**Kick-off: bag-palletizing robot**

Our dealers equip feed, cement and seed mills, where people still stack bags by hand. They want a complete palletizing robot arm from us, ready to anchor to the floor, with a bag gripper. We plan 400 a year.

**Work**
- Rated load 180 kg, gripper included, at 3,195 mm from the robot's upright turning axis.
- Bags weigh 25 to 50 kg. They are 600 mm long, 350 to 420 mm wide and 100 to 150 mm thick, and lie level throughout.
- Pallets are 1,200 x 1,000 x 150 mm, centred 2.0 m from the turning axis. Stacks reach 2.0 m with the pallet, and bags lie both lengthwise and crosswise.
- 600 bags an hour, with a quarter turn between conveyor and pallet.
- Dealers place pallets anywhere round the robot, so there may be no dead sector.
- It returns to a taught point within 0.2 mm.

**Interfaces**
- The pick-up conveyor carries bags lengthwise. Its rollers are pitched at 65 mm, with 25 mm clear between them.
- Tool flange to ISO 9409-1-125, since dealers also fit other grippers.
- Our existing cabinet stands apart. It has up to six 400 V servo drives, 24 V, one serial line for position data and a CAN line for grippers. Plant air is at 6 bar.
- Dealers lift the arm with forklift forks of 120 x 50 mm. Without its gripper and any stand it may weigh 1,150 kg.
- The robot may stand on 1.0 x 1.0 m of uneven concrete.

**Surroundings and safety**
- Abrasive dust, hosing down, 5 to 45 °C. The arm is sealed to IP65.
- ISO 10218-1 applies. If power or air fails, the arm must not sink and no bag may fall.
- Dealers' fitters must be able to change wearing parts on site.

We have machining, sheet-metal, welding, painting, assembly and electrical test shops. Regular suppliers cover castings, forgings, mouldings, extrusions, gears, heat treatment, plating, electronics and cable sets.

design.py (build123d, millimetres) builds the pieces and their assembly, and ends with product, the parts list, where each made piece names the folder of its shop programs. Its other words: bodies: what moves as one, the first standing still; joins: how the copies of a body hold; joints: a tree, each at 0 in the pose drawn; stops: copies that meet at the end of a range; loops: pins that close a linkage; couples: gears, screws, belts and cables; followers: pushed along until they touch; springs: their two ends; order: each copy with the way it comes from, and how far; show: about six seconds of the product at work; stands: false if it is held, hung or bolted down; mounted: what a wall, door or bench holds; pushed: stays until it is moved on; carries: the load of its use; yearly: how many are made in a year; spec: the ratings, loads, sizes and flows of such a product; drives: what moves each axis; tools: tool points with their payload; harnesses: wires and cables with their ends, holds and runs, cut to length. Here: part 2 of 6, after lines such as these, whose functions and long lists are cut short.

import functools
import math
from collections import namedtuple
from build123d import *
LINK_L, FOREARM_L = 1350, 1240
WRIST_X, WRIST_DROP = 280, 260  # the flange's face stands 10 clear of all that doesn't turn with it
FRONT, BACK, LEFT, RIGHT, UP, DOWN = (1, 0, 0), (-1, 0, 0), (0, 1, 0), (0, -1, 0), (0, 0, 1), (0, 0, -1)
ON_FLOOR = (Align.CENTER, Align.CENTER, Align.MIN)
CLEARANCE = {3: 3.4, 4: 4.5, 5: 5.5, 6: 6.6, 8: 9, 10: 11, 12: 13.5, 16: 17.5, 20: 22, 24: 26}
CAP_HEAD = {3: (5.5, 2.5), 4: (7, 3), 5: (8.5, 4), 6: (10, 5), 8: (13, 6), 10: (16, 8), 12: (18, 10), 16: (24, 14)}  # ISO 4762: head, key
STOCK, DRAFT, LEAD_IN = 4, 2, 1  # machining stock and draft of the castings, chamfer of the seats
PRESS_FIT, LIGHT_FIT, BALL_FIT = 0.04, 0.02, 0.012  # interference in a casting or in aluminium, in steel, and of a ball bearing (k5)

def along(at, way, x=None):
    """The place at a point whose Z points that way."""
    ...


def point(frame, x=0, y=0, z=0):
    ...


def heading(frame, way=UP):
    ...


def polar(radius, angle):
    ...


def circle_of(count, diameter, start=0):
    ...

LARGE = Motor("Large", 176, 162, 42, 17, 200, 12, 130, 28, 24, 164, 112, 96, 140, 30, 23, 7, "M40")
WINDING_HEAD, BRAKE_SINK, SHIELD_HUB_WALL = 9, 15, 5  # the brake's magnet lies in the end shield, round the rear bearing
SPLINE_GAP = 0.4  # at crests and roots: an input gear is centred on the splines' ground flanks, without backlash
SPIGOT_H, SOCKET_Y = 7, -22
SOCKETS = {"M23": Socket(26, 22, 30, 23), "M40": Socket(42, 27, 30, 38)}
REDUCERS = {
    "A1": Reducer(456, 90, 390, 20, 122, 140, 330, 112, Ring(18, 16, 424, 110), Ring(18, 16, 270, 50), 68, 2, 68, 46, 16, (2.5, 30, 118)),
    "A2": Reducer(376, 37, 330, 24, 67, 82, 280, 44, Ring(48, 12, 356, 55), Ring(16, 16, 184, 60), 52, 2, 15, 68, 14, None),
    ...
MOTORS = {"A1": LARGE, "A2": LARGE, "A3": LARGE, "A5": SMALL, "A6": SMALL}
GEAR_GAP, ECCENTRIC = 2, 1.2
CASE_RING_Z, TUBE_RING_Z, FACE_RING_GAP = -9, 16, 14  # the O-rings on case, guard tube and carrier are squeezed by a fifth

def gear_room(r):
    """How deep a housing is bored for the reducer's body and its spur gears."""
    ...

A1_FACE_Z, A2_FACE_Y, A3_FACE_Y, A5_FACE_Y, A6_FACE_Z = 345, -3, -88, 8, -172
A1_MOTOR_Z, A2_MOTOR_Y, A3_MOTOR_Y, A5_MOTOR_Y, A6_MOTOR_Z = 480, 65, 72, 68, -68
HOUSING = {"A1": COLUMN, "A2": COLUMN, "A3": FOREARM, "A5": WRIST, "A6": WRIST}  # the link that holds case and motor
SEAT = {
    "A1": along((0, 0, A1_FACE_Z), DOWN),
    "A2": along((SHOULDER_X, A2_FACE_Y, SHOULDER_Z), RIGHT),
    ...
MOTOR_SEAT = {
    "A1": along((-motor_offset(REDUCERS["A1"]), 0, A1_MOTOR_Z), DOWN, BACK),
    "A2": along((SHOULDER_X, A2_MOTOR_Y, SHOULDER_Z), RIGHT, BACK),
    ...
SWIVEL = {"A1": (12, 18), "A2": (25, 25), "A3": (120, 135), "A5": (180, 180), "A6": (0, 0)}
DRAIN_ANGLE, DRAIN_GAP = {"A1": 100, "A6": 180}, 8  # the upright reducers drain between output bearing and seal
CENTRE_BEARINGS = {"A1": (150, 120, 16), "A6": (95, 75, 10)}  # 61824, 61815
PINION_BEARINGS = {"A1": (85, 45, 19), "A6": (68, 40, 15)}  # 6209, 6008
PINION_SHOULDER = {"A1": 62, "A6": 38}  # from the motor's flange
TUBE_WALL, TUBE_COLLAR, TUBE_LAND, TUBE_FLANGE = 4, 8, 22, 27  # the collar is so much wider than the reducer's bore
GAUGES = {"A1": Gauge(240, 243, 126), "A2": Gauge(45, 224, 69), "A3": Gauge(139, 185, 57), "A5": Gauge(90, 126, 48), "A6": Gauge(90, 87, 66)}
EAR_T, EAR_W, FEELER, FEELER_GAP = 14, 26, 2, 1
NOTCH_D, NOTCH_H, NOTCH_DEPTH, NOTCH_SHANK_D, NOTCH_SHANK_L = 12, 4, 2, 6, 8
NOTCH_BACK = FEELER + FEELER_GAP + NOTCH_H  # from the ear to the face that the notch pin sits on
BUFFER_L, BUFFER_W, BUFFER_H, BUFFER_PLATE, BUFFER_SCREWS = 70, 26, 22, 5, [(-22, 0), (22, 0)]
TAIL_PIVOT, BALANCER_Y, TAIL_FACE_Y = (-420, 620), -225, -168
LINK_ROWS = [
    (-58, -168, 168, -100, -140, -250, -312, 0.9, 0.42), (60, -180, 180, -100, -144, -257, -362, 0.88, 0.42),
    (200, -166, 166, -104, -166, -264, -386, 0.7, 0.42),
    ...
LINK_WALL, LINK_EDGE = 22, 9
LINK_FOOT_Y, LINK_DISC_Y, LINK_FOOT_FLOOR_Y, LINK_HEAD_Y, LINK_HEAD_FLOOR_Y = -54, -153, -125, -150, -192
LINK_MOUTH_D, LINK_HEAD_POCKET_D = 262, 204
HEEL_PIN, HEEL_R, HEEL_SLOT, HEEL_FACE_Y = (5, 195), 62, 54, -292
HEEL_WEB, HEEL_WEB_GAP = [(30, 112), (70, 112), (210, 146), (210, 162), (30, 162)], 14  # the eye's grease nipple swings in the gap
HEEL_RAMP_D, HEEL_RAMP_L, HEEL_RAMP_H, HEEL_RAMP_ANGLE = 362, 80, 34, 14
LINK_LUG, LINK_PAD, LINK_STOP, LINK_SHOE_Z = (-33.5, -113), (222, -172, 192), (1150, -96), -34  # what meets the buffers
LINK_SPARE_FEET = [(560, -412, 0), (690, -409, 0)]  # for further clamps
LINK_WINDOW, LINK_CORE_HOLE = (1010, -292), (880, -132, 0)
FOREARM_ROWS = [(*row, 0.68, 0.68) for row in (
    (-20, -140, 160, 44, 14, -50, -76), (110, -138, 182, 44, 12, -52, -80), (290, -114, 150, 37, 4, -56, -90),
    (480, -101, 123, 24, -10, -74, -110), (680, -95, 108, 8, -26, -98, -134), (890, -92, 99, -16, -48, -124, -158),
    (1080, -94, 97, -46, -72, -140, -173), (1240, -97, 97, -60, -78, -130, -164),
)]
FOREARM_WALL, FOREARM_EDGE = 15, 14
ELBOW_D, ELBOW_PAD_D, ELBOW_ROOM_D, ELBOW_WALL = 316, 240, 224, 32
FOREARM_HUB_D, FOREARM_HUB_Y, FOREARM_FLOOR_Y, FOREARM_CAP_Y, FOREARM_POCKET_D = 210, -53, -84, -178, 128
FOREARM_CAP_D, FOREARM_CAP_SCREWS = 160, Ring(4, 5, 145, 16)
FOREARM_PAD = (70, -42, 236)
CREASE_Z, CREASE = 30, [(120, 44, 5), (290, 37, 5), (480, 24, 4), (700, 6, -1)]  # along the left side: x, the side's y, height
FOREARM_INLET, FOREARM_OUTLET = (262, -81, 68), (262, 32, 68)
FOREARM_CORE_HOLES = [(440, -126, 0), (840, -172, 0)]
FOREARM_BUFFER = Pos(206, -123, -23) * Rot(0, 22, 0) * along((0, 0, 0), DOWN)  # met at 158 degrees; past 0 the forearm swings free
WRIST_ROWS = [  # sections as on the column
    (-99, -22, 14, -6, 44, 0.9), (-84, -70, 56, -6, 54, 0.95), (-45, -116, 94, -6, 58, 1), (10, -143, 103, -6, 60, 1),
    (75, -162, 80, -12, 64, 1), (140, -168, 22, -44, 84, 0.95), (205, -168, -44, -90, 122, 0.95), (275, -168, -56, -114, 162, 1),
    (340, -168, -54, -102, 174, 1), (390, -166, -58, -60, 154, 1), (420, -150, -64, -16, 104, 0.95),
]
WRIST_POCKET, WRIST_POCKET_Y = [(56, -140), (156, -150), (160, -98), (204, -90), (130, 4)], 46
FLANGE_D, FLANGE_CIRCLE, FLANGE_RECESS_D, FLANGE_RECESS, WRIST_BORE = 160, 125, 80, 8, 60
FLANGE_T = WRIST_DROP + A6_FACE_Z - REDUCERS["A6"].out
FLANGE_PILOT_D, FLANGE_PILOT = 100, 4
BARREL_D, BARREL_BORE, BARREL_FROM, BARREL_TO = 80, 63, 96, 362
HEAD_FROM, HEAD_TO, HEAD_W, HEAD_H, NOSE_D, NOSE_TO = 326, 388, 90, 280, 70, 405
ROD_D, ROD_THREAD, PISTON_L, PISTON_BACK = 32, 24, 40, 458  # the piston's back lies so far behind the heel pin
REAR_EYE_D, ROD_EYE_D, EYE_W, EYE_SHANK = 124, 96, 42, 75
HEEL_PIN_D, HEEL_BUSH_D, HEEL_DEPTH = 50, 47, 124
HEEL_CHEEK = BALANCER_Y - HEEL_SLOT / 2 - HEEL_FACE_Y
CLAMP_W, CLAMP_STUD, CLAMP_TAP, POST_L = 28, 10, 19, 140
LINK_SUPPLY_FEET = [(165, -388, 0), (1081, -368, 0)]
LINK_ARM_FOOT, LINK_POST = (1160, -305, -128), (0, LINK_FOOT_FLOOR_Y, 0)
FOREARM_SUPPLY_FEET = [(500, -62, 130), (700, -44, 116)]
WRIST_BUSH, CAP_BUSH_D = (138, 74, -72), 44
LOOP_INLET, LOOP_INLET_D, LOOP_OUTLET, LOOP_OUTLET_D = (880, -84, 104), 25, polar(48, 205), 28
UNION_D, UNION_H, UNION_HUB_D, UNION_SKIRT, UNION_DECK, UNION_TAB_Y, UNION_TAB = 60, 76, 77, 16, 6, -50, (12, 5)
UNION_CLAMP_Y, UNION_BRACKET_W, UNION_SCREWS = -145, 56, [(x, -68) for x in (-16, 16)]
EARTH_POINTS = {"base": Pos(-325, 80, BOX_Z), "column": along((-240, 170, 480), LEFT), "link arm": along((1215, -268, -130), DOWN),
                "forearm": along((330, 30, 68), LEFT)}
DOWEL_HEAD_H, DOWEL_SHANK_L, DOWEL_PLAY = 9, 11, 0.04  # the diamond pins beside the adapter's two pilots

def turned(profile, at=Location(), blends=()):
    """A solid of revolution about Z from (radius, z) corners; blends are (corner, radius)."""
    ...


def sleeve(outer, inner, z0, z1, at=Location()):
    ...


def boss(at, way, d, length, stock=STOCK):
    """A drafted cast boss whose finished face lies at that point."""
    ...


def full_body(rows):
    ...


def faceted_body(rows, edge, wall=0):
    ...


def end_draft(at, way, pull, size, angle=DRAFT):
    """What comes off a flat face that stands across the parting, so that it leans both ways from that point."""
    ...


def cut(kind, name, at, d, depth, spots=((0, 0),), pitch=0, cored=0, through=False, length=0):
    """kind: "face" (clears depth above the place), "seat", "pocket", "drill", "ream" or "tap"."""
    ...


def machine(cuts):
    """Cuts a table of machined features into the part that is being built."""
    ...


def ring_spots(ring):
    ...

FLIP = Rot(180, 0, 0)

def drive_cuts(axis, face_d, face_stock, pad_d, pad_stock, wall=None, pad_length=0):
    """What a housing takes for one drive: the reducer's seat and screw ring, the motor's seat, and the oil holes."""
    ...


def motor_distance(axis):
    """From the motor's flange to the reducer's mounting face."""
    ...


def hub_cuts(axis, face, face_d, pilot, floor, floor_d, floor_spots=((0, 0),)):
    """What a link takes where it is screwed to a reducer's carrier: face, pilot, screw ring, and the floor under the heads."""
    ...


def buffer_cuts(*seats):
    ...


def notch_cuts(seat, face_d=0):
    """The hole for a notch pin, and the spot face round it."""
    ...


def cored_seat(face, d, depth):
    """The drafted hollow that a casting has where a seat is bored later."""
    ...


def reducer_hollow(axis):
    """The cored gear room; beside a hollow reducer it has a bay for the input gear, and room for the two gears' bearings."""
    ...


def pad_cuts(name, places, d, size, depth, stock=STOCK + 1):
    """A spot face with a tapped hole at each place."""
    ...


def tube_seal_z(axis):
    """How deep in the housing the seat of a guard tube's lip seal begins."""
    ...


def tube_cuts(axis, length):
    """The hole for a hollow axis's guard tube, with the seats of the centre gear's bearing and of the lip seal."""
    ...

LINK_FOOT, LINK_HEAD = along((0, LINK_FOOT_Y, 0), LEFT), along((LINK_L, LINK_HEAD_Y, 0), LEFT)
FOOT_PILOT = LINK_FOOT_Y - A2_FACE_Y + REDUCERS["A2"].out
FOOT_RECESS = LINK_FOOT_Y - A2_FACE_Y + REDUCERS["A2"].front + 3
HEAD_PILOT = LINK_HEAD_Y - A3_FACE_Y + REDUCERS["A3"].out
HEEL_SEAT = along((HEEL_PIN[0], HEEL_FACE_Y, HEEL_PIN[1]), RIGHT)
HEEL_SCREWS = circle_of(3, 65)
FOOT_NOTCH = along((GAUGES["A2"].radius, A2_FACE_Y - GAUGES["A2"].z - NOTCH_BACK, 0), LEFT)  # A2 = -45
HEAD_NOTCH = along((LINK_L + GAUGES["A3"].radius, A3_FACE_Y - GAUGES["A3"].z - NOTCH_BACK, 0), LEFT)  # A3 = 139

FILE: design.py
LINK_CUTS = [
    *hub_cuts("A2", LINK_FOOT, REDUCERS["A2"].flange_d + 6, FOOT_PILOT, LINK_FOOT_Y - LINK_FOOT_FLOOR_Y,
              REDUCERS["A2"].hub_screws.circle + 34),
    cut("pocket", "room for the A2 case", LINK_FOOT, REDUCERS["A2"].body_d + 6, FOOT_RECESS, cored=REDUCERS["A2"].hub_d - 3 * STOCK),
    *hub_cuts("A3", LINK_HEAD, REDUCERS["A3"].flange_d + 6, HEAD_PILOT, LINK_HEAD_Y - LINK_HEAD_FLOOR_Y, LINK_HEAD_POCKET_D - 8),
    cut("face", "heel pin face", HEEL_SEAT, 84, 30),
    cut("seat", "heel pin seat", HEEL_SEAT, HEEL_PIN_D, HEEL_CHEEK + 2),
    cut("seat", "heel bush seat", HEEL_SEAT * Pos(0, 0, -HEEL_CHEEK - HEEL_SLOT), HEEL_BUSH_D, HEEL_DEPTH - HEEL_CHEEK - HEEL_SLOT),
    cut("tap", "heel pin screws", HEEL_SEAT, 6, 17, HEEL_SCREWS),
    *notch_cuts(FOOT_NOTCH, 34),
    *notch_cuts(HEAD_NOTCH, 34),
    cut("tap", "clamp post", along(LINK_POST, RIGHT), 12, 20),
    *pad_cuts("supply clamp", [along(at, RIGHT) for at in LINK_SUPPLY_FEET], 44, CLAMP_STUD, CLAMP_TAP),
    cut("tap", "arm clamp", along(LINK_ARM_FOOT, DOWN), CLAMP_STUD, CLAMP_TAP),
    *pad_cuts("earth screw", [EARTH_POINTS["link arm"]], 34, 8, 18),
    cut("tap", "hole in the stop pad", Pos(*LINK_PAD), 8, 14, [(-24, 22)]),
]


def heel_ramp():
    """On the hub's face, along the rim of the mouth."""
    seat = Pos(0, LINK_DISC_Y + 1, 0) * Rot(0, -HEEL_RAMP_ANGLE, 0)
    with BuildPart() as ramp:
        with BuildSketch(Plane(seat)):
            Polygon((-HEEL_RAMP_L, 0), (0, -HEEL_RAMP_H), (HEEL_RAMP_H, -HEEL_RAMP_H), (HEEL_RAMP_H, 0), align=None)
        extrude(amount=HEEL_RAMP_D, dir=heading(seat))
        add(sleeve(HEEL_RAMP_D, LINK_MOUTH_D + 4, 0, HEEL_RAMP_H + 1, along(point(seat), RIGHT)), mode=Mode.INTERSECT)
    return ramp.part


@functools.cache
def link_skin():
    foot_r, head_r = REDUCERS["A2"].flange_d / 2, REDUCERS["A3"].flange_d / 2
    with BuildPart() as heel:
        with BuildSketch(Plane.XZ.offset(140)) as side:
            x, z = HEEL_PIN
            Polygon((x - HEEL_R - 9, 0), (x + 135, 0), (x + 128, z - 30), (x + 38, z + HEEL_R), (x - HEEL_R, z + HEEL_R), align=None)
            fillet(side.vertices().group_by(Axis.Y)[-1], HEEL_R)
        extrude(amount=220)
        with BuildSketch(Plane.YZ) as end:
            Polygon((-322, 0), (-147, 0), (-163, z + HEEL_R + 2), (-284, z + HEEL_R + 2), (-316, z - 50), align=None)
            fillet(end.vertices().filter_by(lambda v: v.Y > 1), 14)
        extrude(amount=200, both=True, mode=Mode.INTERSECT)
    with BuildPart() as skin:
        add(faceted_body(LINK_ROWS, LINK_EDGE))
        with BuildSketch(Plane.XZ):
            with Locations((LINK_L, 0)):
                Rectangle(200, 400, align=(Align.MIN, Align.CENTER))
                Circle(head_r - 2, mode=Mode.SUBTRACT)
        extrude(amount=400, mode=Mode.SUBTRACT)
        add(heel.part)
        with BuildSketch(Plane((HEEL_PIN[0], LINK_DISC_Y + 1, HEEL_PIN[1]), x_dir=FRONT, z_dir=(0, -1, -0.05))):  # behind the heel bush
            Circle(27)
            Polygon((-27, 0), (-29, -40), (29, -40), (27, 0), align=None)
        extrude(amount=20)
        add(turned([(0, STOCK), (foot_r, STOCK), (foot_r, LINK_DISC_Y - LINK_FOOT_Y), (0, LINK_DISC_Y - LINK_FOOT_Y)], LINK_FOOT,
                   [(2, 10)]))
        add(heel_ramp())
        add(turned([(0, STOCK), (head_r, STOCK), (head_r, -46), (0, -46)], LINK_HEAD, [(2, 8)]))
        add(turned([(0, -80), (34, -80), (30, -2), (0, 0)], along((*LINK_STOP, 0), LEFT), [(2, 14)]))  # A3 stop
        with BuildSketch():  # its flat shoe
            with Locations((LINK_STOP[0], LINK_STOP[1] - 11)):
                RectangleRounded(BUFFER_L + 4, 70, 5, align=(Align.CENTER, Align.MAX))
        extrude(amount=LINK_SHOE_Z, taper=DRAFT)
        with BuildSketch(Plane.XY.offset(LINK_PAD[2] - 70)):  # rear A2 stop
            with Locations(LINK_PAD[:2]):
                RectangleRounded(80, 76, 10)
        extrude(amount=70, taper=4)
        for levels in (((-160, 44, 76), (-236, 34, 70)), ((-150, 125, 30), (-230, 30, 24))):  # front A2 stop, and its rib
            for z, length, width in levels:
                with BuildSketch(Plane((LINK_LUG[0] - z * math.tan(math.radians(3)) + 4 * (width < 50), LINK_LUG[1], z))):
                    RectangleRounded(length, width, 4, align=(Align.MIN, Align.CENTER))
            loft()
        for notch in (FOOT_NOTCH, HEAD_NOTCH):  # the lugs of the notch pins
            add([boss(point(notch, 14, 0, -15), FRONT, 26, 58, 2), boss(point(notch), LEFT, 16, 14)])
        with BuildSketch(Plane(Pos(LINK_L, -186, 0) * Rot(0, 34, 0)).offset(head_r - 12)):  # the flat on the head
            Rectangle(100, 58)
        extrude(amount=16, taper=42)
        add([boss(at, RIGHT, 36, 16) for at in LINK_SUPPLY_FEET])
        add([boss(LINK_ARM_FOOT, DOWN, 32, 70, 0), boss(point(EARTH_POINTS["link arm"]), DOWN, 26, 36)])
        add([boss(at, RIGHT, d, 14) for at, d in zip(LINK_SPARE_FEET, (40, 28))])
    return skin.part


@functools.cache
def link_room():
    """The hollow, with the arched mouth and the fork at the foot, the screw pockets and the conduit's window."""
    with BuildPart() as room:
        add(faceted_body(LINK_ROWS[:-1], LINK_EDGE, LINK_WALL))
        add(sleeve(REDUCERS["A3"].flange_d - 20, 0, LINK_HEAD_FLOOR_Y - LINK_HEAD_Y - STOCK, 0, LINK_HEAD), mode=Mode.SUBTRACT)
        add(sleeve(REDUCERS["A2"].flange_d + 20, 0, LINK_DISC_Y - LINK_FOOT_Y, 0, LINK_FOOT), mode=Mode.SUBTRACT)
        with BuildSketch(Plane.XZ):
            with Locations(HEEL_PIN):
                Circle(HEEL_R + 6)
        extrude(amount=400, mode=Mode.SUBTRACT)
        with BuildSketch(Plane.XZ.offset(-LINK_DISC_Y)):
            Circle(LINK_MOUTH_D / 2)
            Polygon((-75, -200), (10, -200), (40, -100), (-20, 110), (-75, 190), align=None)
        extrude(amount=260, dir=RIGHT)
        with BuildSketch(Plane.XY.offset(100)):
            with Locations((10, BALANCER_Y)):
                RectangleRounded(220, HEEL_SLOT, 16)
        extrude(amount=170)
        with BuildSketch(Plane.XZ):
            Polygon(*HEEL_WEB, align=None)
            Circle(LINK_MOUTH_D / 2, mode=Mode.SUBTRACT)
            with Locations(HEEL_PIN):
                Circle(ROD_EYE_D / 2 + HEEL_WEB_GAP, mode=Mode.SUBTRACT)
        extrude(amount=400, mode=Mode.SUBTRACT)
        add(heel_ramp(), mode=Mode.SUBTRACT)
        add(sleeve(LINK_MOUTH_D, 0, STOCK, 40, along((0, LINK_FOOT_FLOOR_Y, 0), RIGHT)))
        add(sleeve(LINK_HEAD_POCKET_D, 0, STOCK, 150, along((LINK_L, LINK_HEAD_FLOOR_Y, 0), RIGHT)))
        with BuildSketch(Plane.XY.offset(-40)):
            with Locations(LINK_WINDOW):
                SlotOverall(224, 88)
        extrude(amount=-100, taper=DRAFT)
        add(sleeve(40, 0, -60, 0, along(LINK_CORE_HOLE, LEFT)))
    return room.part


def link_hollows():
    """The cored pilots. The foot's rim is also cored out behind its two lugs, where it would be too thick to freeze soundly."""
    with BuildPart() as foot:
        add(cored_seat(LINK_FOOT, REDUCERS["A2"].hub_d, FOOT_PILOT))
        with BuildSketch(Plane(LINK_FOOT).offset(STOCK + 1)):
            with PolarLocations(REDUCERS["A2"].hub_d / 2 + 15, 2, 0, 180):
                SlotOverall(56, 20, rotation=90)
        extrude(amount=-42, taper=3)
    return [foot.part, cored_seat(LINK_HEAD, REDUCERS["A3"].hub_d, HEAD_PILOT)]


def make_link_arm():
    with BuildPart() as link:
        add(link_skin())
        add([link_room(), *link_hollows()], mode=Mode.SUBTRACT)
        machine(LINK_CUTS)
    return link.part


# ================================================================ forearm
FOREARM_HUB, FOREARM_CAP = along((FOREARM_L, FOREARM_HUB_Y, 0), LEFT), along((FOREARM_L, FOREARM_CAP_Y, 0), RIGHT)
HUB_PILOT = FOREARM_HUB_Y - A5_FACE_Y + REDUCERS["A5"].out
INLET_D, OUTLET_D = 62, 58
FOREARM_NOTCH = along((FOREARM_L - GAUGES["A5"].radius, A5_FACE_Y - GAUGES["A5"].z - NOTCH_BACK, 0), LEFT)  # A5 = -90
FOREARM_CUTS = [
    *drive_cuts("A3", REDUCERS["A3"].flange_d + 6, STOCK + 1, ELBOW_PAD_D + 10, STOCK + 1, wall=ELBOW_WALL),
    *hub_cuts("A5", FOREARM_HUB, FOREARM_HUB_D + 14, HUB_PILOT, FOREARM_HUB_Y - FOREARM_FLOOR_Y, FOREARM_POCKET_D - 4),
    cut("face", "cap face", FOREARM_CAP, FOREARM_CAP_D + 14, STOCK + 1, cored=FOREARM_POCKET_D),
    cut("tap", "cap screws", FOREARM_CAP, FOREARM_CAP_SCREWS.size, 14, ring_spots(FOREARM_CAP_SCREWS)),
    cut("face", "conduit inlet face", along(FOREARM_INLET, RIGHT), 76, 12),
    cut("seat", "conduit inlet", along(FOREARM_INLET, RIGHT), INLET_D, 22),
    cut("face", "cable outlet face", along(FOREARM_OUTLET, LEFT), OUTLET_D + 14, 12),
    cut("seat", "cable outlet", along(FOREARM_OUTLET, LEFT), OUTLET_D, 22),
    cut("drill", "inlet for the gripper's lines", Pos(*LOOP_INLET), LOOP_INLET_D, 26, through=True),
    *pad_cuts("earth screw", [EARTH_POINTS["forearm"]], 30, 8, 18),
    *buffer_cuts(FOREARM_BUFFER),
    *notch_cuts(FOREARM_NOTCH, 30),
    *[cut("tap", "supply clamp", Pos(*at), CLAMP_STUD, 28, through=True) for at in FOREARM_SUPPLY_FEET],
    cut("tap", "holes for an added load", Pos(*FOREARM_PAD), 12, 18, [(0, -25), (0, 25)]),
]


def forearm_lug():
    """The buttress over the A3 buffer, drafted both ways from the parting."""
    (x0, y, z0), (x1, _, z1) = (point(FOREARM_BUFFER, s * (BUFFER_L / 2 + 2)) for s in (-1, 1))
    tip = y - BUFFER_W / 2 - 3
    with BuildPart() as lug:
        with BuildSketch(Plane.XZ):
            Polygon((x0, z0), (x1, z1), (x1 + 2, 0), (x1 - 12, 40), (x1 - 32, 84), (x0 + 4, 84), (x0 - 1, 0), align=None)
        extrude(amount=-tip)
        with BuildSketch(Plane.YZ):
            Polygon((-76, -40), (-76, 86), (tip + 1, 22), (tip, 0), (tip + 1.5, -40), align=None)
        extrude(amount=300, mode=Mode.INTERSECT)
    return lug.part


@functools.cache
def forearm_skin():
    with BuildPart() as skin:
        add(faceted_body(FOREARM_ROWS, FOREARM_EDGE))
        add([end_draft((FOREARM_ROWS[k][0], 0, 0), way, UP, 200) for k, way in ((0, BACK), (-1, FRONT))], mode=Mode.SUBTRACT)
        ring, barrel, pad = REDUCERS["A3"].flange_d / 2, ELBOW_D / 2, ELBOW_PAD_D / 2
        low, high = A3_FACE_Y - STOCK, A3_MOTOR_Y + STOCK
        add(turned([(0, low), (ring, low), (ring, -58), (barrel, -54), (barrel, 36), (pad, 60), (pad, high), (0, high)],
                   along((0, 0, 0), LEFT), [(4, 22), (5, 8)]))
        add(end_draft((0, high, 0), LEFT, UP, pad + 5, 1.2), mode=Mode.SUBTRACT)
        hub, cap, deep = FOREARM_HUB_D / 2, FOREARM_CAP_D / 2 + 2, FOREARM_CAP_Y - FOREARM_HUB_Y - STOCK
        add(turned([(0, STOCK), (hub, STOCK), (hub, -84), (cap, deep), (0, deep)], FOREARM_HUB, [(2, 40)]))
        x, y, z = FOREARM_PAD
        with BuildSketch(Plane.XY.offset(100)):
            with Locations((x, y + 6)):
                RectangleRounded(64, 100, 12)
        extrude(amount=z - 100, taper=DRAFT)
        for level, length, width in ((120, 150, 24), (z - 4, 30, 18)):  # the pad's rib
            with BuildSketch(Plane((x, y, level))):
                Rectangle(length, width, align=(Align.MAX, Align.CENTER))
        loft()
        add([boss(at, UP, 34, 18, 0) for at in FOREARM_SUPPLY_FEET])
        add(boss(LOOP_INLET, UP, 42, 10, 0))
        for x, y, height in CREASE:
            with BuildSketch(Plane.YZ.offset(x)):
                Polygon((y - 6, -64), (y + height, 0), (y + height - 1, CREASE_Z), (y - 6, CREASE_Z + 8), align=None)
        loft()
        with BuildSketch(Plane(Pos(0, -36, 0) * Rot(0, 90 - GAUGES["A3"].angle, 0)).offset(ring - 12)):  # the hump beside the cartridge
            Rectangle(110, 100)
        extrude(amount=30, taper=55)
        add([forearm_lug(), boss(point(FOREARM_NOTCH), LEFT, 18, 10)])
    return skin.part


@functools.cache
def forearm_room():
    """The hollow, which opens into the screw pocket at the wrist."""
    with BuildPart() as room:
        add(faceted_body(FOREARM_ROWS, FOREARM_EDGE, FOREARM_WALL))
        add(sleeve(ELBOW_D - 10, 0, -200, 200, along((0, 0, 0), LEFT)), mode=Mode.SUBTRACT)
        add(sleeve(FOREARM_HUB_D + 30, 0, FOREARM_FLOOR_Y - FOREARM_HUB_Y - STOCK, 0, FOREARM_HUB), mode=Mode.SUBTRACT)
        add(sleeve(FOREARM_CAP_D + 10, 0, -26, 0, FOREARM_CAP), mode=Mode.SUBTRACT)
        with BuildSketch(Plane.XZ):  # a web from side to side behind the A3 stop
            with Locations((FOREARM_BUFFER.position.X, 20)):
                SlotOverall(130, 18, rotation=90)
        extrude(amount=100, both=True, mode=Mode.SUBTRACT)
        add(sleeve(FOREARM_POCKET_D, 0, STOCK, 110, along((FOREARM_L, FOREARM_FLOOR_Y, 0), RIGHT)))
        add([sleeve(40, 0, -60, 0, along(at, RIGHT)) for at in FOREARM_CORE_HOLES])
    return room.part


def forearm_hollows():
    oil_room = sleeve(ELBOW_ROOM_D, 0, ELBOW_WALL, motor_distance("A3"), MOTOR_SEAT["A3"])
    return [reducer_hollow("A3") + oil_room, cored_seat(FOREARM_HUB, REDUCERS["A5"].hub_d, HUB_PILOT)]


def make_forearm():
    with BuildPart() as forearm:
        add(forearm_skin())
        add([forearm_room(), *forearm_hollows()], mode=Mode.SUBTRACT)
        machine(FOREARM_CUTS)
    return forearm.part


# ================================================================ wrist frame
WRIST_CUTS = [
    *drive_cuts("A5", REDUCERS["A5"].flange_d + 22, 36, 170, STOCK + 1),
    *drive_cuts("A6", REDUCERS["A6"].flange_d + 8, STOCK + 1, 164, 16),
    cut("face", "top face", Pos(WRIST_X, 0, A6_MOTOR_Z), 150, 26),
    cut("face", "union bracket", Pos(WRIST_X, -82, A6_MOTOR_Z), 84, 18),
    cut("tap", "union bracket", Pos(WRIST_X, 0, A6_MOTOR_Z), 8, 17, UNION_SCREWS),
    *tube_cuts("A6", motor_distance("A6") - gear_room(REDUCERS["A6"]) + 1),
    cut("face", "cable hole", along(WRIST_BUSH, LEFT), 60, 30),
    cut("pocket", "cable hole", along(WRIST_BUSH, LEFT), CAP_BUSH_D, WRIST_BUSH[1] - WRIST_POCKET_Y + 2),
]


@functools.cache
def wrist_skin():
    with BuildPart() as skin:
        add(full_body(WRIST_ROWS))
        add(end_draft((WRIST_ROWS[-1][0], 0, -110), FRONT, LEFT, 120), mode=Mode.SUBTRACT)
        cheek, ring = REDUCERS["A5"].flange_d / 2 + 4, REDUCERS["A6"].flange_d / 2
        add(turned([(0, -8), (cheek - 0.3, -8), (cheek, 0), (cheek - 2, 50), (82, A5_MOTOR_Y + STOCK), (0, A5_MOTOR_Y + STOCK)],
                   along((0, 0, 0), LEFT), [(3, 12)]))
        add(turned([(0, STOCK), (ring, STOCK), (ring, -76), (70, -98), (0, -98)], SEAT["A6"], [(2, 20)]))
    return skin.part


def wrist_pocket():
    """The pocket in the right side, between the two gear rooms"""
    with BuildPart() as pocket:
        with BuildSketch(Plane.XZ.offset(110)) as mouth:
            Polygon(*WRIST_POCKET, align=None)
            fillet(mouth.vertices(), 12)
        extrude(amount=-110 - WRIST_POCKET_Y, taper=1.5)
    return pocket.part


def make_wrist_frame():
    with BuildPart() as frame:
        add(wrist_skin())
        add([reducer_hollow("A5"), reducer_hollow("A6"), wrist_pocket()], mode=Mode.SUBTRACT)
        machine(WRIST_CUTS)
    return frame.part


# ================================================================ standard parts
def make_cap_screw(size, length):
    head, key = CAP_HEAD[size]
    with BuildPart() as screw:
        r, edge = size / 2, size / 10
        add(turned([(0, -length), (r - 0.6, -length), (r, 0.6 - length), (r, 0), (head / 2, 0), (head / 2, size - edge),
                    (head / 2 - edge, size), (0, size)]))
        with BuildSketch(Plane.XY.offset(size)):
            RegularPolygon(key / 2, 6, major_radius=False)
        extrude(amount=-0.55 * size, mode=Mode.SUBTRACT)
    return screw.part


def make_set_screw(size, length):
    with BuildPart() as screw:
        add(turned([(0, -length), (size / 2 - 0.6, -length), (size / 2, 0.6 - length), (size / 2, 0), (0, 0)]))
        with BuildSketch():
            RegularPolygon(size / 4, 6, major_radius=False)
        extrude(amount=-size / 2, mode=Mode.SUBTRACT)
    return screw.part


def make_base_bolt():
    with BuildPart() as bolt:
        with BuildSketch():
            RegularPolygon(18, 6, major_radius=False)
        extrude(amount=15)
        add(turned([(0, 0), (18, 0), (21, 2.4), (21, 12.6), (18, 15), (0, 15)]), mode=Mode.INTERSECT)
        add(turned([(0, -60), (11.4, -60), (12, -59.4), (12, 0), (0, 0)]))
    return bolt.part


def make_ring(outer, inner, width):
    with BuildPart() as ring:
        Cylinder(outer / 2, width, align=ON_FLOOR)
        Hole(inner / 2)
    return ring.part


def make_dowel(d):
    """Its shank is pressed in. Its head is relieved to a diamond that bears along Y only: it sets the angle, and a pilot the centre."""
    head, shank = (d - DOWEL_PLAY) / 2, (d + LIGHT_FIT) / 2
    with BuildPart() as dowel:
        add(turned([(0, 0), (head, 0), (head, DOWEL_HEAD_H - 2), (head - 1, DOWEL_HEAD_H), (0, DOWEL_HEAD_H)]))
        with BuildSketch():
            Polygon((0.375 * d, 0), (0, 0.65 * d), (-0.375 * d, 0), (0, -0.65 * d), align=None)
        extrude(amount=DOWEL_HEAD_H, mode=Mode.INTERSECT)
        add(turned([(0, -DOWEL_SHANK_L), (shank - 1, -DOWEL_SHANK_L), (shank, 1 - DOWEL_SHANK_L), (shank, 0), (0, 0)]))
    return dowel.part


def make_hexagon(across, height, bore=0, shank=(0, 0), cap=(0, 0)):
    """A nut, plug, valve or fitting: a hexagon with a shank (d, length) below and a cap above."""
    with BuildPart() as part:
        with BuildSketch():
            RegularPolygon(across / 2, 6, major_radius=False)
        extrude(amount=height)
        if shank[0]:
            add(sleeve(shank[0], 0, -shank[1], 0))
        if cap[0]:
            add(sleeve(cap[0], 0, height, height + cap[1]))
        if bore:
            Hole(bore / 2)
    return part.part


def make_oil_plug():
    with BuildPart() as plug:
        add(turned([(0, -12), (6, -12), (6, 0), (8.5, 0), (8.5, 3), (0, 3)]))
        with BuildSketch(Plane.XY.offset(3)):
            RegularPolygon(3, 6, major_radius=False)
        extrude(amount=-7, mode=Mode.SUBTRACT)
    return plug.part


def make_lip_seal(outer, inner, width):
    a, b = inner / 2, outer / 2
    with BuildPart() as seal:
        add(turned([(b, 0), (b, width), (a + 0.6, width), (a + 0.6, width / 2), (a - 0.9, 1.5), (a + 0.8, 0), (a + 2.5, 0),
                    (a + 2.5, width - 2), (b - 2, width - 2), (b - 2, 0)]))
    return seal.part


def make_ball_bearing(outer, bore, width):
    """Both rings and the balls as one piece"""
    with BuildPart() as bearing:
        add(sleeve(outer, bore + 0.04, 0, width))
        shields = (outer - bore) * 0.28
        add([sleeve(outer - shields, bore + shields, z, z + 1) for z in (0, width - 1)], mode=Mode.SUBTRACT)
    return bearing.part


def make_bearing_ring(outer, bore, width, inner=False):
    """The balls are drawn as a bead on the inner ring"""
    middle, play = (outer + bore) / 2, 0 if inner else 0.03
    with BuildPart() as ring:
        add(sleeve(middle, bore, 0, width) if inner else sleeve(outer, middle + 1, 0, width))
        with Locations((0, 0, width / 2)):
            Torus(middle / 2, 0.3 * width + play, mode=Mode.ADD if inner else Mode.SUBTRACT)
    return ring.part

def make_o_ring(bore, cord):
    with BuildPart() as ring:
        Torus((bore + cord) / 2, cord / 2)
    return ring.part


# ================================================================ servo motors (bought)
def motor_outline(m, shrink=0):
    with BuildSketch() as outline:
        Rectangle(m.side - shrink, m.side - shrink)
        chamfer(outline.vertices(), m.side * 0.19)
        with Locations(*circle_of(4, m.circle, 45)):
            Circle(m.screw + 1 + shrink / 2, mode=Mode.SUBTRACT)
    return outline.sketch


def motor_bearing(m):
    """Outside, bore and width: 6206 or 6204."""
    return (62, 30, 16) if m is LARGE else (47, 20, 14)


def motor_stack(m):
    """Where the laminations begin and end."""
    high = -motor_bearing(m)[2] - WINDING_HEAD - 4
    return high - m.stack, high


def make_motor_housing(m):
    outer, _, width = motor_bearing(m)
    with BuildPart() as housing:
        with BuildSketch() as flange:
            Rectangle(m.side, m.side)
            chamfer(flange.vertices(), m.screw * 1.5)
            with Locations(*circle_of(4, m.circle, 45)):
                Circle(CLEARANCE[m.screw] / 2, mode=Mode.SUBTRACT)
        extrude(amount=-m.flange)
        extrude(motor_outline(m, 2), amount=-m.body)
        seams = (m.flange - 1, round(0.24 * m.body), round(0.6 * m.body), m.body)
        for start, end in zip(seams, seams[1:]):
            extrude(Pos(0, 0, -start - 1) * motor_outline(m), amount=start + 1 - end)
        with BuildSketch():  # notches for prising it off
            with PolarLocations(m.side / 2, 4):
                Rectangle(12, m.screw)
        extrude(amount=-4, mode=Mode.SUBTRACT)
        with BuildSketch(Plane.XY.offset(-m.body)):  # the heads of the tie screws
            with PolarLocations(m.side / 2 - 6, 2, 90):
                with Locations((0, 0.27 * m.side), (0, -0.27 * m.side)):
                    Circle(4.25)
                    RegularPolygon(2, 6, major_radius=False, mode=Mode.SUBTRACT)
        extrude(amount=-5)
        r = m.spigot / 2 - 0.02
        add(turned([(0, 0), (r, 0), (r, 2), (r - 1.58, 2), (r - 1.58, 4.8), (r, 4.8), (r, SPIGOT_H - 1), (r - 1, SPIGOT_H), (0, SPIGOT_H)]))
        add(turned([(0, SPIGOT_H), (outer / 2 - 6, SPIGOT_H), (outer / 2 - 6, -2), (outer / 2, -2), (outer / 2, -2 - width),
                    (m.stator / 2, -2 - width), (m.stator / 2, 5 - m.body), (m.brake / 2 + 1, 5 - m.body),
                    (m.brake / 2 + 1, -m.body), (0, -m.body)]), mode=Mode.SUBTRACT)
    return housing.part


def make_motor_end_shield(m):
    outer, _, width = motor_bearing(m)
    with BuildPart() as shield:
        with BuildSketch(Plane.XY.offset(-m.body)) as outline:
            Rectangle(m.side - 22, m.side - 22)
            chamfer(outline.vertices(), m.side * 0.21)
            with Locations((m.side / 4, SOCKET_Y / 2)):
                Rectangle(m.side / 2, 52)
        extrude(amount=-m.cap)
        chamfer(shield.edges().group_by(Axis.Z)[0], 3)
        back = -m.body - m.cap
        add(turned([(0, back), (m.side / 8, back), (m.side / 8 - 2, back - 8), (0, back - 8)]))
        add(sleeve(outer, 0, back + 3, -m.body), mode=Mode.SUBTRACT)
        add(sleeve(m.brake, outer + 2 * SHIELD_HUB_WALL, -m.body - BRAKE_SINK, -m.body), mode=Mode.SUBTRACT)
        heads = [along((x, y, back), DOWN) for x, y in circle_of(4, m.side * 0.68, 45)]
        heads += [along((x * m.side, s * (m.side / 2 - 11), back + 12), (0, s, 0)) for x in (-0.15, 0.15) for s in (1, -1)]
        with BuildSketch(*map(Plane, heads)):  # sunk screw heads
            Circle(m.screw / 4 + 2)
            Circle(m.screw / 4 + 1.25, mode=Mode.SUBTRACT)
            RegularPolygon(m.screw / 6, 6, major_radius=False)
        extrude(amount=-4, mode=Mode.SUBTRACT)
    return shield.part


def make_motor_stator(m):
    low, high = motor_stack(m)
    with BuildPart() as stator:
        add(sleeve(m.stator, m.rotor + 2, low, high))
        with BuildSketch(Plane.XY.offset(low)):
            with PolarLocations(m.rotor / 2 + 2, 12):
                Rectangle(m.rotor / 4, 3)
        extrude(amount=high - low, mode=Mode.SUBTRACT)
        inner, outer, rear, front = m.rotor / 2 + 3, m.stator / 2 - 4, low - WINDING_HEAD, high + WINDING_HEAD
        add(turned([(inner, rear), (outer, rear), (outer, front), (inner, front)], blends=[(k, 4) for k in range(4)]))  # tooth coils
    return stator.part


def spline(d, gap=0):
    """Six straight splines after ISO 14."""
    with BuildSketch() as section:
        Circle(d / 2 + gap)
        with PolarLocations(d / 2, 6):
            Rectangle(d / 6 - 2 * gap, d / 5, mode=Mode.SUBTRACT)
    return section.sketch


def make_motor_rotor(m):
    low, high = motor_stack(m)
    with BuildPart() as rotor:
        add(sleeve(motor_bearing(m)[1], 0, 5 - m.body - m.cap, SPIGOT_H + 1))
        add(sleeve(m.rotor, 0, low, high))
        with BuildSketch(Plane.XY.offset(low)):  # gaps between the eight magnets, and holes that lighten the laminations
            with PolarLocations(m.rotor / 2, 8):
                Rectangle(8, 4)
            with PolarLocations(0.28 * m.rotor, 8, 22.5):
                Circle(m.rotor / 12)
        extrude(amount=high - low, mode=Mode.SUBTRACT)
        extrude(spline(m.shaft), amount=m.reach)
        with Locations((0, 0, m.reach)):
            Hole(gear_screw(m) / 2, 22)
    return rotor.part


def gear_screw(m):
    return 8 if m is LARGE else 6


def make_motor_brake(m):
    """Magnet body, armature and friction disc of the spring-applied brake."""
    outer, bore, _ = motor_bearing(m)
    a, b, hub, step = bore / 2 + 0.5, m.brake / 2, outer / 2 + SHIELD_HUB_WALL + 1, BRAKE_SINK + 1
    with BuildPart() as brake:
        add(turned([(hub, 0), (b, 0), (b, 22), (b - 3, 22), (b - 3, 23), (b, 23), (b, 29), (b - 8, 29), (b - 8, 35), (b, 35), (b, 39),
                    (a + 4, 39), (a + 4, 35), (a, 35), (a, 29), (a + 4, 29), (a + 4, step), (hub, step)], Pos(0, 0, -m.body - BRAKE_SINK)))
    return brake.part


def make_motor_resolver(m):
    outer, bore, width = motor_bearing(m)
    with BuildPart() as resolver:
        top = -m.body - width - 3
        add(sleeve(outer, bore + 1, top - 12, top - 3))
        add(sleeve(outer - 8, bore + 8, top - 15, top))
    return resolver.part


def make_motor_socket(size):
    """An angled socket that can be turned about Z; its mouth looks along X."""
    s = SOCKETS[size]
    with BuildPart() as socket:
        Cylinder(s.d / 2, s.height + s.d / 2 + 0.5, align=ON_FLOOR)
        fillet(socket.edges().group_by(Axis.Z)[-1], 5)
        add(sleeve(s.mouth, 0, 0, s.reach, along((0, 0, s.height), FRONT)))
    return socket.part


def socket_places(axis):
    """The power socket and the resolver socket of that motor."""
    m = MOTORS[axis]
    return [HOUSING[axis] * MOTOR_SEAT[axis] * along((m.side / 2, SOCKET_Y, z), FRONT, (0, *polar(1, swivel)))
            for z, swivel in zip((36 - m.body, -18 - m.body), SWIVEL[axis])]


# ================================================================ reducers (bought)
def reducer_levels(r):
    """Width of a main bearing, where the two bearings begin."""
    length = r.front + r.back
    width, seal = round(length * 0.17), 8
    first, second = 1 - r.back, r.front - seal - (DRAIN_GAP if r.first else 2) - width
    disc = (second - first - width - 3) / 2
    return width, (first, second), (first + width + 1, second - disc - 1), disc


def crank_circle(r):
    return r.module * (r.sun + r.planet)


def pin_d(r):
    return round(r.hub_d * math.pi / r.pins / 2)


def case_bore(r):
    return r.hub_d + 2 * round((r.body_d - r.hub_d) / 4)


def crank_d(r):
    return 2 * round(min(r.hub_d - crank_circle(r), crank_circle(r) - r.bore_d) / 7)


def make_reducer_case(axis):
    r = REDUCERS[axis]
    width, bearings, _, _ = reducer_levels(r)
    with BuildPart() as case:
        body, flange, bore, ring = r.body_d / 2 - 0.03, r.flange_d / 2, case_bore(r) / 2, (r.hub_d + pin_d(r)) / 2
        add(turned([(bore, -r.back), (body - 1, -r.back), (body, 1 - r.back), (body, 0), (flange - 1, 0), (flange, 1), (flange, r.flange_t),
                    (body, r.flange_t),
                    (body, r.front), (bore, r.front), (bore, bearings[1]), (ring, bearings[1]), (ring, bearings[0] + width),
                    (bore, bearings[0] + width)]))
        with BuildSketch(Plane.XY.offset(bearings[0] + width)):  # the ring pins
            with PolarLocations(ring, r.pins):
                Circle(pin_d(r) / 2)
        extrude(amount=bearings[1] - bearings[0] - width)
        with Locations(*ring_spots(r.case_screws)):
            Hole(CLEARANCE[r.case_screws.size] / 2)
        if axis == "A1":
            with BuildSketch(Plane.XY.offset(r.flange_t)):
                with PolarLocations(flange, r.case_screws.count):
                    RectangleRounded(52, 32, 10)
            extrude(amount=-46, mode=Mode.SUBTRACT)
        add(sleeve(r.body_d, r.body_d - 4.8, CASE_RING_Z - 1.8, CASE_RING_Z + 1.8), mode=Mode.SUBTRACT)
        add(gauge_ear(axis))
        if r.first:
            add(sleeve(20, 0, -14, 0, drain_seat(axis)))
            with Locations(drain_seat(axis)):
                Hole(6, 13.5)
                Hole(DRAIN_GAP / 2 - 0.5, 30)
    return case.part


def drain_seat(axis):
    r, way = REDUCERS[axis], polar(1, DRAIN_ANGLE[axis])
    width, bearings, _, _ = reducer_levels(r)
    z = bearings[1] + width + DRAIN_GAP / 2
    return along((*polar((r.body_d if z > r.flange_t else r.flange_d) / 2 + 3, DRAIN_ANGLE[axis]), z), (*way, 0), UP)


def cartridge_seat(axis):
    """Where the cartridge's hexagon bears; its pin points along -Z."""
    g = GAUGES[axis]
    return Rot(0, 0, g.angle) * (along((g.radius + EAR_T, 0, g.z), FRONT) if axis == "A6" else along((g.radius, 0, g.z - EAR_T), DOWN))


def gauge_ear(axis):
    """On A1 and A6 the ear stands between two case screws; on the others it juts outward from the rim, clear of their heads."""
    r, g = REDUCERS[axis], GAUGES[axis]
    body, rim, face, back = r.body_d / 2, r.flange_d / 2, r.flange_t, g.z - EAR_T
    if axis == "A6":
        side = [(g.radius, g.z), (g.radius, r.front + 6), (body - 4, r.front), (body - 4, face), (rim - 1, face), (rim - 1, face + 6),
                (g.radius + EAR_T, face + 14), (g.radius + EAR_T, g.z)]
    elif axis == "A1":
        side = [(g.radius, back), (g.radius, g.z), (body - 2, g.z), (body - 2, back)]
    else:
        side = [(g.radius, back), (g.radius, g.z), (rim + 2, g.z), (rim + 2, face), (rim - 2, face), (rim - 2, face - 28),
                (rim + 10, face - 18), (rim + 10, back)]
    with BuildPart() as ear:
        with BuildSketch(Plane.XZ.rotated((0, 0, g.angle))):
            Polygon(*side, align=None)
        extrude(amount=EAR_W / 2, both=True)
        add(sleeve(EAR_W - 2, 0, -EAR_T, 0, cartridge_seat(axis)))
        add(sleeve(12, 0, -EAR_T, 0, cartridge_seat(axis)), mode=Mode.SUBTRACT)
    return ear.part


def make_cartridge(cap_d):
    with BuildPart() as cartridge:
        add(make_hexagon(19, 6, shank=(12, EAR_T), cap=(cap_d, 14)))
        add(turned([(0, -EAR_T - FEELER), (1.5, 1.5 - EAR_T - FEELER), (1.5, 0), (0, 0)]))
    return cartridge.part


def tube_screws(axis):
    return circle_of(4, REDUCERS[axis].bore_d + 13, 45)


def make_reducer_carrier(axis):
    r = REDUCERS[axis]
    width, bearings, _, _ = reducer_levels(r)
    with BuildPart() as carrier:
        hub, seat, bore = r.hub_d / 2 - 0.03, r.hub_d / 2 - 4, r.bore_d / 2
        add(turned([(bore, bearings[1]), (seat, bearings[1]), (seat, bearings[1] + width), (hub, bearings[1] + width), (hub, r.out - 1),
                    (hub - 1, r.out), (bore, r.out)]))
        with Locations(*[(x, y, 1 - r.back) for x, y in circle_of(3, crank_circle(r), 60)]):
            Cylinder(crank_d(r) * 0.6, r.back + bearings[1], align=ON_FLOOR)
        add(sleeve(2 * seat, r.bore_d, -r.back, bearings[0] + width))
        with Locations(*[(x, y, -r.back) for x, y in circle_of(3, crank_circle(r))]):
            Cylinder(crank_d(r) / 2, r.back + bearings[1] + 10, align=ON_FLOOR, mode=Mode.SUBTRACT)
        with Locations(*[(x, y, r.out) for x, y in ring_spots(r.hub_screws)]):
            Hole(r.hub_screws.size / 2, 1.5 * r.hub_screws.size + 2)
        if r.first:
            floor, recess = tube_collar_z(axis) - TUBE_COLLAR, (r.bore_d + TUBE_FLANGE + 1) / 2
            add(turned([(0, floor - 3), (bore, floor - 3), (bore + LEAD_IN, floor), (recess, floor), (recess, r.out), (0, r.out)]),
                mode=Mode.SUBTRACT)
            with Locations(*[(x, y, floor) for x, y in tube_screws(axis)]):
                Hole(2, 9)
            add(sleeve(CENTRE_BEARINGS[axis][0], 0, -r.back, CENTRE_BEARINGS[axis][2] - r.back), mode=Mode.SUBTRACT)
        else:
            add(sleeve(r.bore_d + FACE_RING_GAP + 4.6, r.bore_d + FACE_RING_GAP - 0.6, r.out - 1.6, r.out), mode=Mode.SUBTRACT)
        if axis == "A6":
            add(sleeve(FLANGE_PILOT_D, 0, r.out - FLANGE_PILOT, r.out), mode=Mode.SUBTRACT)
    return carrier.part


def tube_collar_z(axis):
    """The collar's face lies a little below the face that the next link is screwed to."""
    return REDUCERS[axis].out - (FLANGE_PILOT if axis == "A6" else 0) - 0.5


def make_main_bearing(axis):
    """An angular-contact bearing, its row of balls drawn as a ring"""
    r = REDUCERS[axis]
    width, inner, outer = reducer_levels(r)[0], r.hub_d / 2 - 3.97, case_bore(r) / 2
    land = (outer - inner) * 0.28
    with BuildPart() as bearing:
        with BuildSketch(Plane.XZ):
            with Locations((inner + land / 2, width / 2), (outer - land / 2, width / 2)):
                Rectangle(land, width)
            with Locations(((inner + outer) / 2, width / 2)):
                Circle(land * 1.2)
        revolve(axis=Axis.Z)
    return bearing.part


def make_cycloid_disc(axis):
    """One lobe fewer than there are pins: the outline runs a pin's radius inside the path of the pins' centres."""
    r = REDUCERS[axis]
    lobes, ring = r.pins - 1, (r.hub_d + pin_d(r)) / 2

    def flank(angle):
        pin, throw = Vector(*polar(ring, angle)), Vector(*polar(ECCENTRIC, r.pins * angle))
        return pin - throw - (pin - throw * r.pins).normalized() * (pin_d(r) / 2 + 0.05)

    with BuildPart() as disc:
        with BuildSketch():
            with BuildLine():
                for k in range(lobes):
                    for arc in ((-0.12, 0, 0.12), (0.12, 0.5, 0.88)):
                        ThreePointArc(*(flank(360 * (k + part) / lobes) for part in arc))
            make_face()
            Circle(r.bore_d / 2 + ECCENTRIC, mode=Mode.SUBTRACT)
            with PolarLocations(crank_circle(r) / 2, 6):
                Circle(crank_d(r) * 0.6 + ECCENTRIC + 0.2, mode=Mode.SUBTRACT)
        extrude(amount=reducer_levels(r)[3])
    return disc.part


def make_crankshaft(axis):
    """Two eccentrics, half a turn apart, and the seat of the spur gear."""
    r = REDUCERS[axis]
    _, bearings, discs, disc_w = reducer_levels(r)
    with BuildPart() as crank:
        add(sleeve(crank_d(r), 0, -r.back - GEAR_GAP, bearings[1] + 10))
        add(sleeve(crank_d(r) - 2, 0, -r.back - GEAR_GAP - r.gear_w, 0))
        with Locations((ECCENTRIC, 0, discs[0]), (-ECCENTRIC, 0, discs[1])):
            Cylinder(crank_d(r) * 0.6 + ECCENTRIC + 0.2, disc_w, align=ON_FLOOR)
    return crank.part


def toothed(module, teeth):
    """A spur gear's outline with a tooth on +X; each flank is two straight lines"""
    pitch = module * teeth / 2
    flank = [(pitch + height * module, math.degrees(half * module / pitch)) for height, half in ((-1.25, 1.02), (0, 0.74), (1, 0.28))]
    tooth = [(radius, -angle) for radius, angle in flank] + flank[::-1]
    with BuildSketch() as outline:
        Polygon(*[polar(radius, 360 * k / teeth + angle) for k in range(teeth) for radius, angle in tooth], align=None)
    return outline.sketch


def make_spur_gear(axis):
    r = REDUCERS[axis]
    with BuildPart() as gear:
        extrude(toothed(r.module, r.planet), amount=-r.gear_w)
        Hole(crank_d(r) / 2 - 1)
    return gear.part


def make_centre_gear(axis):
    """The two wheels that carry a hollow reducer's drive from the offset motor to the spur gears."""
    r = REDUCERS[axis]
    step = -r.back - 2 * GEAR_GAP - r.gear_w
    with BuildPart() as gear:
        extrude(Pos(0, 0, step) * toothed(r.module, r.sun), amount=-r.back - step - 1)
        extrude(Pos(0, 0, step) * toothed(r.first[0], r.first[2]), amount=-r.gear_w)
        _, journal, width = CENTRE_BEARINGS[axis]
        add([sleeve(journal + 5, 0, -gear_room(r) + 0.05, -r.back - 0.05), sleeve(journal, 0, 1 - tube_seal_z(axis), width - 1 - r.back)])
        Hole(r.bore_d / 2)
    return gear.part


def input_gear_end(axis):
    r = REDUCERS[axis]
    return motor_distance(axis) - gear_room(r) + 4 + r.gear_w


def gear_screw_length(axis):
    """The screw's head lies sunk in the gear, and 12 mm of it are in the shaft."""
    m = MOTORS[axis]
    return min(max((input_gear_end(axis) - m.reach - gear_screw(m) + 12) // 10 * 10, 16), 60)


def gear_screw_seat(axis):
    return MOTORS[axis].reach + gear_screw_length(axis) - 12


def make_input_gear(axis):
    r, m, end = REDUCERS[axis], MOTORS[axis], input_gear_end(axis)
    module, teeth = r.first[:2] if r.first else (r.module, r.sun)
    with BuildPart() as gear:
        hub, tip = m.shaft / 2 + 7, module * teeth / 2
        neck, collar = min(tip - 1.5 * module, hub - 3), min(m.reach + 6, end - r.gear_w - 1)
        add(turned([(0, SPIGOT_H + 1), (hub, SPIGOT_H + 1), (hub, collar), (neck, collar), (neck, end), (0, end)]))
        if r.first:  # it meshes on one side only, so it has a bearing of its own
            journal, shoulder = PINION_BEARINGS[axis][1] + BALL_FIT, PINION_SHOULDER[axis]
            add([sleeve(journal, 0, SPIGOT_H + 1, shoulder), sleeve(journal + 7, 0, shoulder, shoulder + 4)])
        extrude(Pos(0, 0, end) * toothed(module, teeth), amount=-r.gear_w)
        extrude(spline(m.shaft, SPLINE_GAP), amount=m.reach, mode=Mode.SUBTRACT)
        with Locations((0, 0, end)):
            CounterBoreHole(CLEARANCE[gear_screw(m)] / 2, CAP_HEAD[gear_screw(m)][0] / 2 + 0.5, end - gear_screw_seat(axis))
    return gear.part


# ================================================================ turned pieces of the axes
TUBE_L, TUBE_SINK, TRACK_RUN_OUT, BUSH_SKIRT = {"A1": 255, "A6": 175}, 4.4, 8, 7


def guard_tube_profile(axis):
    """Outside and bore, from the collar's face at z = 0: collar, the land in the carrier, the shank, and the lip seal's track."""
    bore, length = REDUCERS[axis].bore_d / 2, TUBE_L[axis]
    collar, land, track = bore + TUBE_FLANGE / 2, bore - 0.05, bore - 1
    inner, start = WRIST_BORE / 2 if axis == "A6" else track - TUBE_WALL, tube_collar_z(axis) + tube_seal_z(axis) - TRACK_RUN_OUT
    return ([(collar, 0), (collar, TUBE_COLLAR), (land, TUBE_COLLAR), (land, TUBE_LAND), (track + 0.2, TUBE_LAND + 3),
             (track + 0.2, start - 1), (track, start), (track, length - 3), (track - 1, length)],
            [(inner + 1, 0), (inner, 1), (inner, length - 0.5), (inner + 0.5, length)])


def lathe_piece(outside, bore=()):
    with BuildPart() as piece:
        with BuildSketch(Plane.XZ):
            Polygon(*outside, *(bore[::-1] or [(0, outside[-1][1]), (0, outside[0][1])]), align=None)
        revolve(axis=Axis.Z)
    return piece.part


def tube_groove(axis):
    """Outside, root and both flanks of the O-ring's groove."""
    return REDUCERS[axis].bore_d, REDUCERS[axis].bore_d - 3.1, TUBE_RING_Z - 1.4, TUBE_RING_Z + 1.4


def guard_tube_cuts(axis):
    return [cut("drill", "collar screws", FLIP, CLEARANCE[4], TUBE_COLLAR, tube_screws(axis), through=True),
            cut("face", "their heads", Pos(0, 0, TUBE_SINK) * FLIP, 8, TUBE_SINK, tube_screws(axis))]


def guard_tube(axis):
    with BuildPart() as tube:
        add(lathe_piece(*guard_tube_profile(axis)))
        add(sleeve(*tube_groove(axis)), mode=Mode.SUBTRACT)
        machine(guard_tube_cuts(axis))
    return tube.part


def make_cable_tube():
    return guard_tube("A1")


def make_wrist_tube():
    return guard_tube("A6")


def make_end_bush(axis):
    """Pushed onto a guard tube's top, it gives the cables a round edge to run over"""
    outside, bore = guard_tube_profile(axis)
    grip, inner = outside[-2][0] - 0.04, bore[1][0]
    with BuildPart() as bush:
        add(turned([(grip, -BUSH_SKIRT), (grip + 7, -BUSH_SKIRT), (grip + 7, 9), (inner, 9), (inner, 0), (grip, 0)], blends=[(2, 2), (3, 7)]))
    return bush.part


UNION_BEARING = (14, 21)
UNION_SET_SCREWS = [along((*polar(UNION_HUB_D / 2, angle), -9), (*polar(1, angle), 0), UP) for angle in (0, 90)]


def make_union_rotor():
    """The hub is set-screwed to the wrist tube, whose top lies at z = 0. Seals, rings and brushes are left off"""
    tube, hub = guard_tube_profile("A6")[0][-2][0], UNION_HUB_D / 2
    with BuildPart() as rotor:
        add(turned([(0, 0), (tube + 0.02, 0), (tube + 0.02, 1 - UNION_SKIRT), (tube + 1, -UNION_SKIRT), (hub, -UNION_SKIRT),
                    (hub, UNION_DECK), (15, UNION_DECK), (15, UNION_H - 8), (0, UNION_H - 8)]))
        add(sleeve(40, 0, *UNION_BEARING))
        with Locations(*UNION_SET_SCREWS):
            Hole(2.5, 8)
    return rotor.part


def make_union_stator():
    low = UNION_DECK + 1
    with BuildPart() as stator:
        with BuildSketch(Plane.XY.offset(low)):
            Circle(UNION_D / 2)
        extrude(amount=UNION_H - low)
        chamfer(stator.edges().group_by(Axis.Z)[-1], 3)
        with BuildSketch(Plane.XY.offset(low)):
            with Locations((0, UNION_TAB_Y / 2)):
                SlotCenterToCenter(-UNION_TAB_Y, 14, rotation=90)
        extrude(amount=5)
        with BuildSketch(Plane.XY.offset(low)):
            with Locations((0, UNION_TAB_Y)):
                RectangleRounded(*UNION_TAB, 1)
        extrude(amount=-low - UNION_SKIRT - 3)
        add(sleeve(30.06, 0, low, UNION_H - 7.95), mode=Mode.SUBTRACT)
        add(sleeve(40.06, 0, UNION_BEARING[0] - 0.05, UNION_BEARING[1] + 0.05), mode=Mode.SUBTRACT)
    return stator.part


FLANGE_PROFILE = (
    [(FLANGE_D / 2 - 1, 0), (FLANGE_D / 2, 1), (FLANGE_D / 2, FLANGE_T - 1), (FLANGE_D / 2 - 1, FLANGE_T),
     (FLANGE_PILOT_D / 2 - 0.03, FLANGE_T),
     (FLANGE_PILOT_D / 2 - 0.03, FLANGE_T + FLANGE_PILOT - 0.6), (FLANGE_PILOT_D / 2 - 0.6, FLANGE_T + FLANGE_PILOT)],
    [(FLANGE_RECESS_D / 2 + 1, 0), (FLANGE_RECESS_D / 2, 1), (FLANGE_RECESS_D / 2, FLANGE_RECESS), (WRIST_BORE / 2, FLANGE_RECESS),
     (WRIST_BORE / 2, FLANGE_T + FLANGE_PILOT)],
)
FLANGE_HOLES = circle_of(12, FLANGE_CIRCLE)  # the first takes the locating pin
FLANGE_SINK = 9
FLANGE_NOTCH = along((FLANGE_D / 2, 0, WRIST_DROP + A6_FACE_Z - GAUGES["A6"].z), FRONT)  # A6 = 0
FLANGE_CUTS = [
    cut("ream", "locating pin", FLIP, 10, 12, FLANGE_HOLES[:1]),
    cut("tap", "tool screws", FLIP, 10, 20, FLANGE_HOLES[1:]),
    cut("drill", "carrier screws", FLIP, CLEARANCE[8], FLANGE_T, ring_spots(REDUCERS["A6"].hub_screws), through=True),
    cut("pocket", "their heads", FLIP, 14, FLANGE_SINK, ring_spots(REDUCERS["A6"].hub_screws)),
    *notch_cuts(FLANGE_NOTCH),
]


def make_tool_flange():
    with BuildPart() as flange:
        add(lathe_piece(*FLANGE_PROFILE))
        machine(FLANGE_CUTS)
    return flange.part


CAP_PROFILE = [(20, 0), (22, 2), (22, 26), (20, 31), (15, 34)]
CAP_CUTS = [cut("tap", "cartridge thread", FLIP, 16, 16, pitch=1)]


def make_cartridge_cap():
    with BuildPart() as cap:
        add(lathe_piece(CAP_PROFILE))
        machine(CAP_CUTS)
    return cap.part


NOTCH_R = (NOTCH_SHANK_D + LIGHT_FIT) / 2
NOTCH_PROFILE = [(NOTCH_R - 0.5, -NOTCH_SHANK_L), (NOTCH_R, 1 - NOTCH_SHANK_L), (NOTCH_R, 0), (NOTCH_D / 2, 0), (NOTCH_D / 2, NOTCH_H)]


def make_notch_pin():
    """Its 90 degree V runs along X, across the path of the cartridge's pin."""
    with BuildPart() as pin:
        add(lathe_piece(NOTCH_PROFILE))
        with BuildSketch(Plane.YZ):
            with Locations((0, NOTCH_H)):
                RegularPolygon(NOTCH_DEPTH, 4)
        extrude(amount=NOTCH_D, both=True, mode=Mode.SUBTRACT)
    return pin.part


def make_buffer_plate():
    return plate(outline_of(oblong(-BUFFER_L / 2, -BUFFER_W / 2, BUFFER_L / 2, BUFFER_W / 2), 3, [(*p, CLEARANCE[6]) for p in BUFFER_SCREWS]),
                 BUFFER_PLATE)


def make_buffer():
    with BuildPart() as buffer:
        with BuildSketch(Plane.XY.offset(BUFFER_PLATE)):
            RectangleRounded(BUFFER_L, BUFFER_W, 3)
        extrude(amount=BUFFER_H - BUFFER_PLATE)
        fillet(buffer.edges().group_by(Axis.Z)[-1], 2)
        with Locations(*BUFFER_SCREWS):
            Hole(5.5)
    return buffer.part


# ================================================================ counterbalance
# The barrel is screwed into the head until its end meets the floor of the pilot bore, where an O-ring seals radially. At the rear it is
# screwed into the cap until the head stands upright, and locked by a nut.
BARREL_PITCH, BARREL_GRIP, RUN_OUT, PILOT_D, LOCK_NUT_W = 2, 16, 4, 76, 15
PILOT_FROM = HEAD_FROM + BARREL_GRIP
BARREL_RING_X = BARREL_TO - 8
BARREL_GROOVE = (BARREL_D, PILOT_D - 4.7, BARREL_RING_X - 1.9, BARREL_RING_X + 1.9)  # squeezes a 3 mm cord by 22%
BARREL_PROFILE = (
    [(BARREL_D / 2 - 1.5, BARREL_FROM), (BARREL_D / 2, BARREL_FROM + 1.5), (BARREL_D / 2, PILOT_FROM - 2), (PILOT_D / 2 - 0.03, PILOT_FROM),
     (PILOT_D / 2 - 0.03, BARREL_TO - 1), (PILOT_D / 2 - 1, BARREL_TO)],
    [(BARREL_BORE / 2 + 0.5, BARREL_FROM), (BARREL_BORE / 2, BARREL_FROM + 0.5), (BARREL_BORE / 2, BARREL_TO - 4),
     (BARREL_BORE / 2 + 1.5, BARREL_TO)],
)


def make_balancer_barrel():
    with BuildPart() as barrel:
        add(lathe_piece(*BARREL_PROFILE))
        add(sleeve(*BARREL_GROOVE), mode=Mode.SUBTRACT)
    return barrel.part


def undercut(z0, z1):
    """Outside, root and both flanks of the undercut of an M24x2 stud, to DIN 76."""
    return ROD_D + 2, ROD_THREAD - 3, z0, z1


# The cap closes the barrel behind the piston, which breathes through a sintered filter.
BARREL_CAP_D, BARREL_CAP_TO, STUD_L, UNDERCUT_W = 94, 115, 29, 4.5
BARREL_CAP_FLOOR = BARREL_FROM - 1 - RUN_OUT
EYE_STUD = [(ROD_THREAD / 2 - 1.5, EYE_SHANK - STUD_L), (ROD_THREAD / 2, EYE_SHANK - STUD_L + 1.5), (ROD_THREAD / 2, EYE_SHANK)]
EYE_UNDERCUT = undercut(EYE_SHANK - UNDERCUT_W, EYE_SHANK)
BARREL_CAP_PROFILE = [*EYE_STUD, (BARREL_CAP_D / 2 - 1, EYE_SHANK), (BARREL_CAP_D / 2, EYE_SHANK + 1), (BARREL_CAP_D / 2, BARREL_CAP_TO)]
BREATHER = along((-BARREL_CAP_D / 2, 0, (EYE_SHANK + BARREL_CAP_FLOOR) / 2), BACK)
BARREL_CAP_CUTS = [
    cut("pocket", "core of the barrel's thread", Pos(0, 0, BARREL_CAP_TO), BARREL_D - BARREL_PITCH, BARREL_CAP_TO - BARREL_CAP_FLOOR),
    cut("drill", "air way", Pos(-24, 0, BARREL_CAP_FLOOR), 5, 8),
    cut("tap", "breather", BREATHER, 10, 8, pitch=1),
    cut("drill", "air way", BREATHER, 5, 24),
]


def make_barrel_cap():
    with BuildPart() as cap:
        add(lathe_piece(BARREL_CAP_PROFILE))
        add(sleeve(*EYE_UNDERCUT), mode=Mode.SUBTRACT)
        machine(BARREL_CAP_CUTS)
        add(sleeve(BARREL_D, 0, BARREL_CAP_FLOOR + RUN_OUT, BARREL_CAP_TO), mode=Mode.SUBTRACT)
    return cap.part
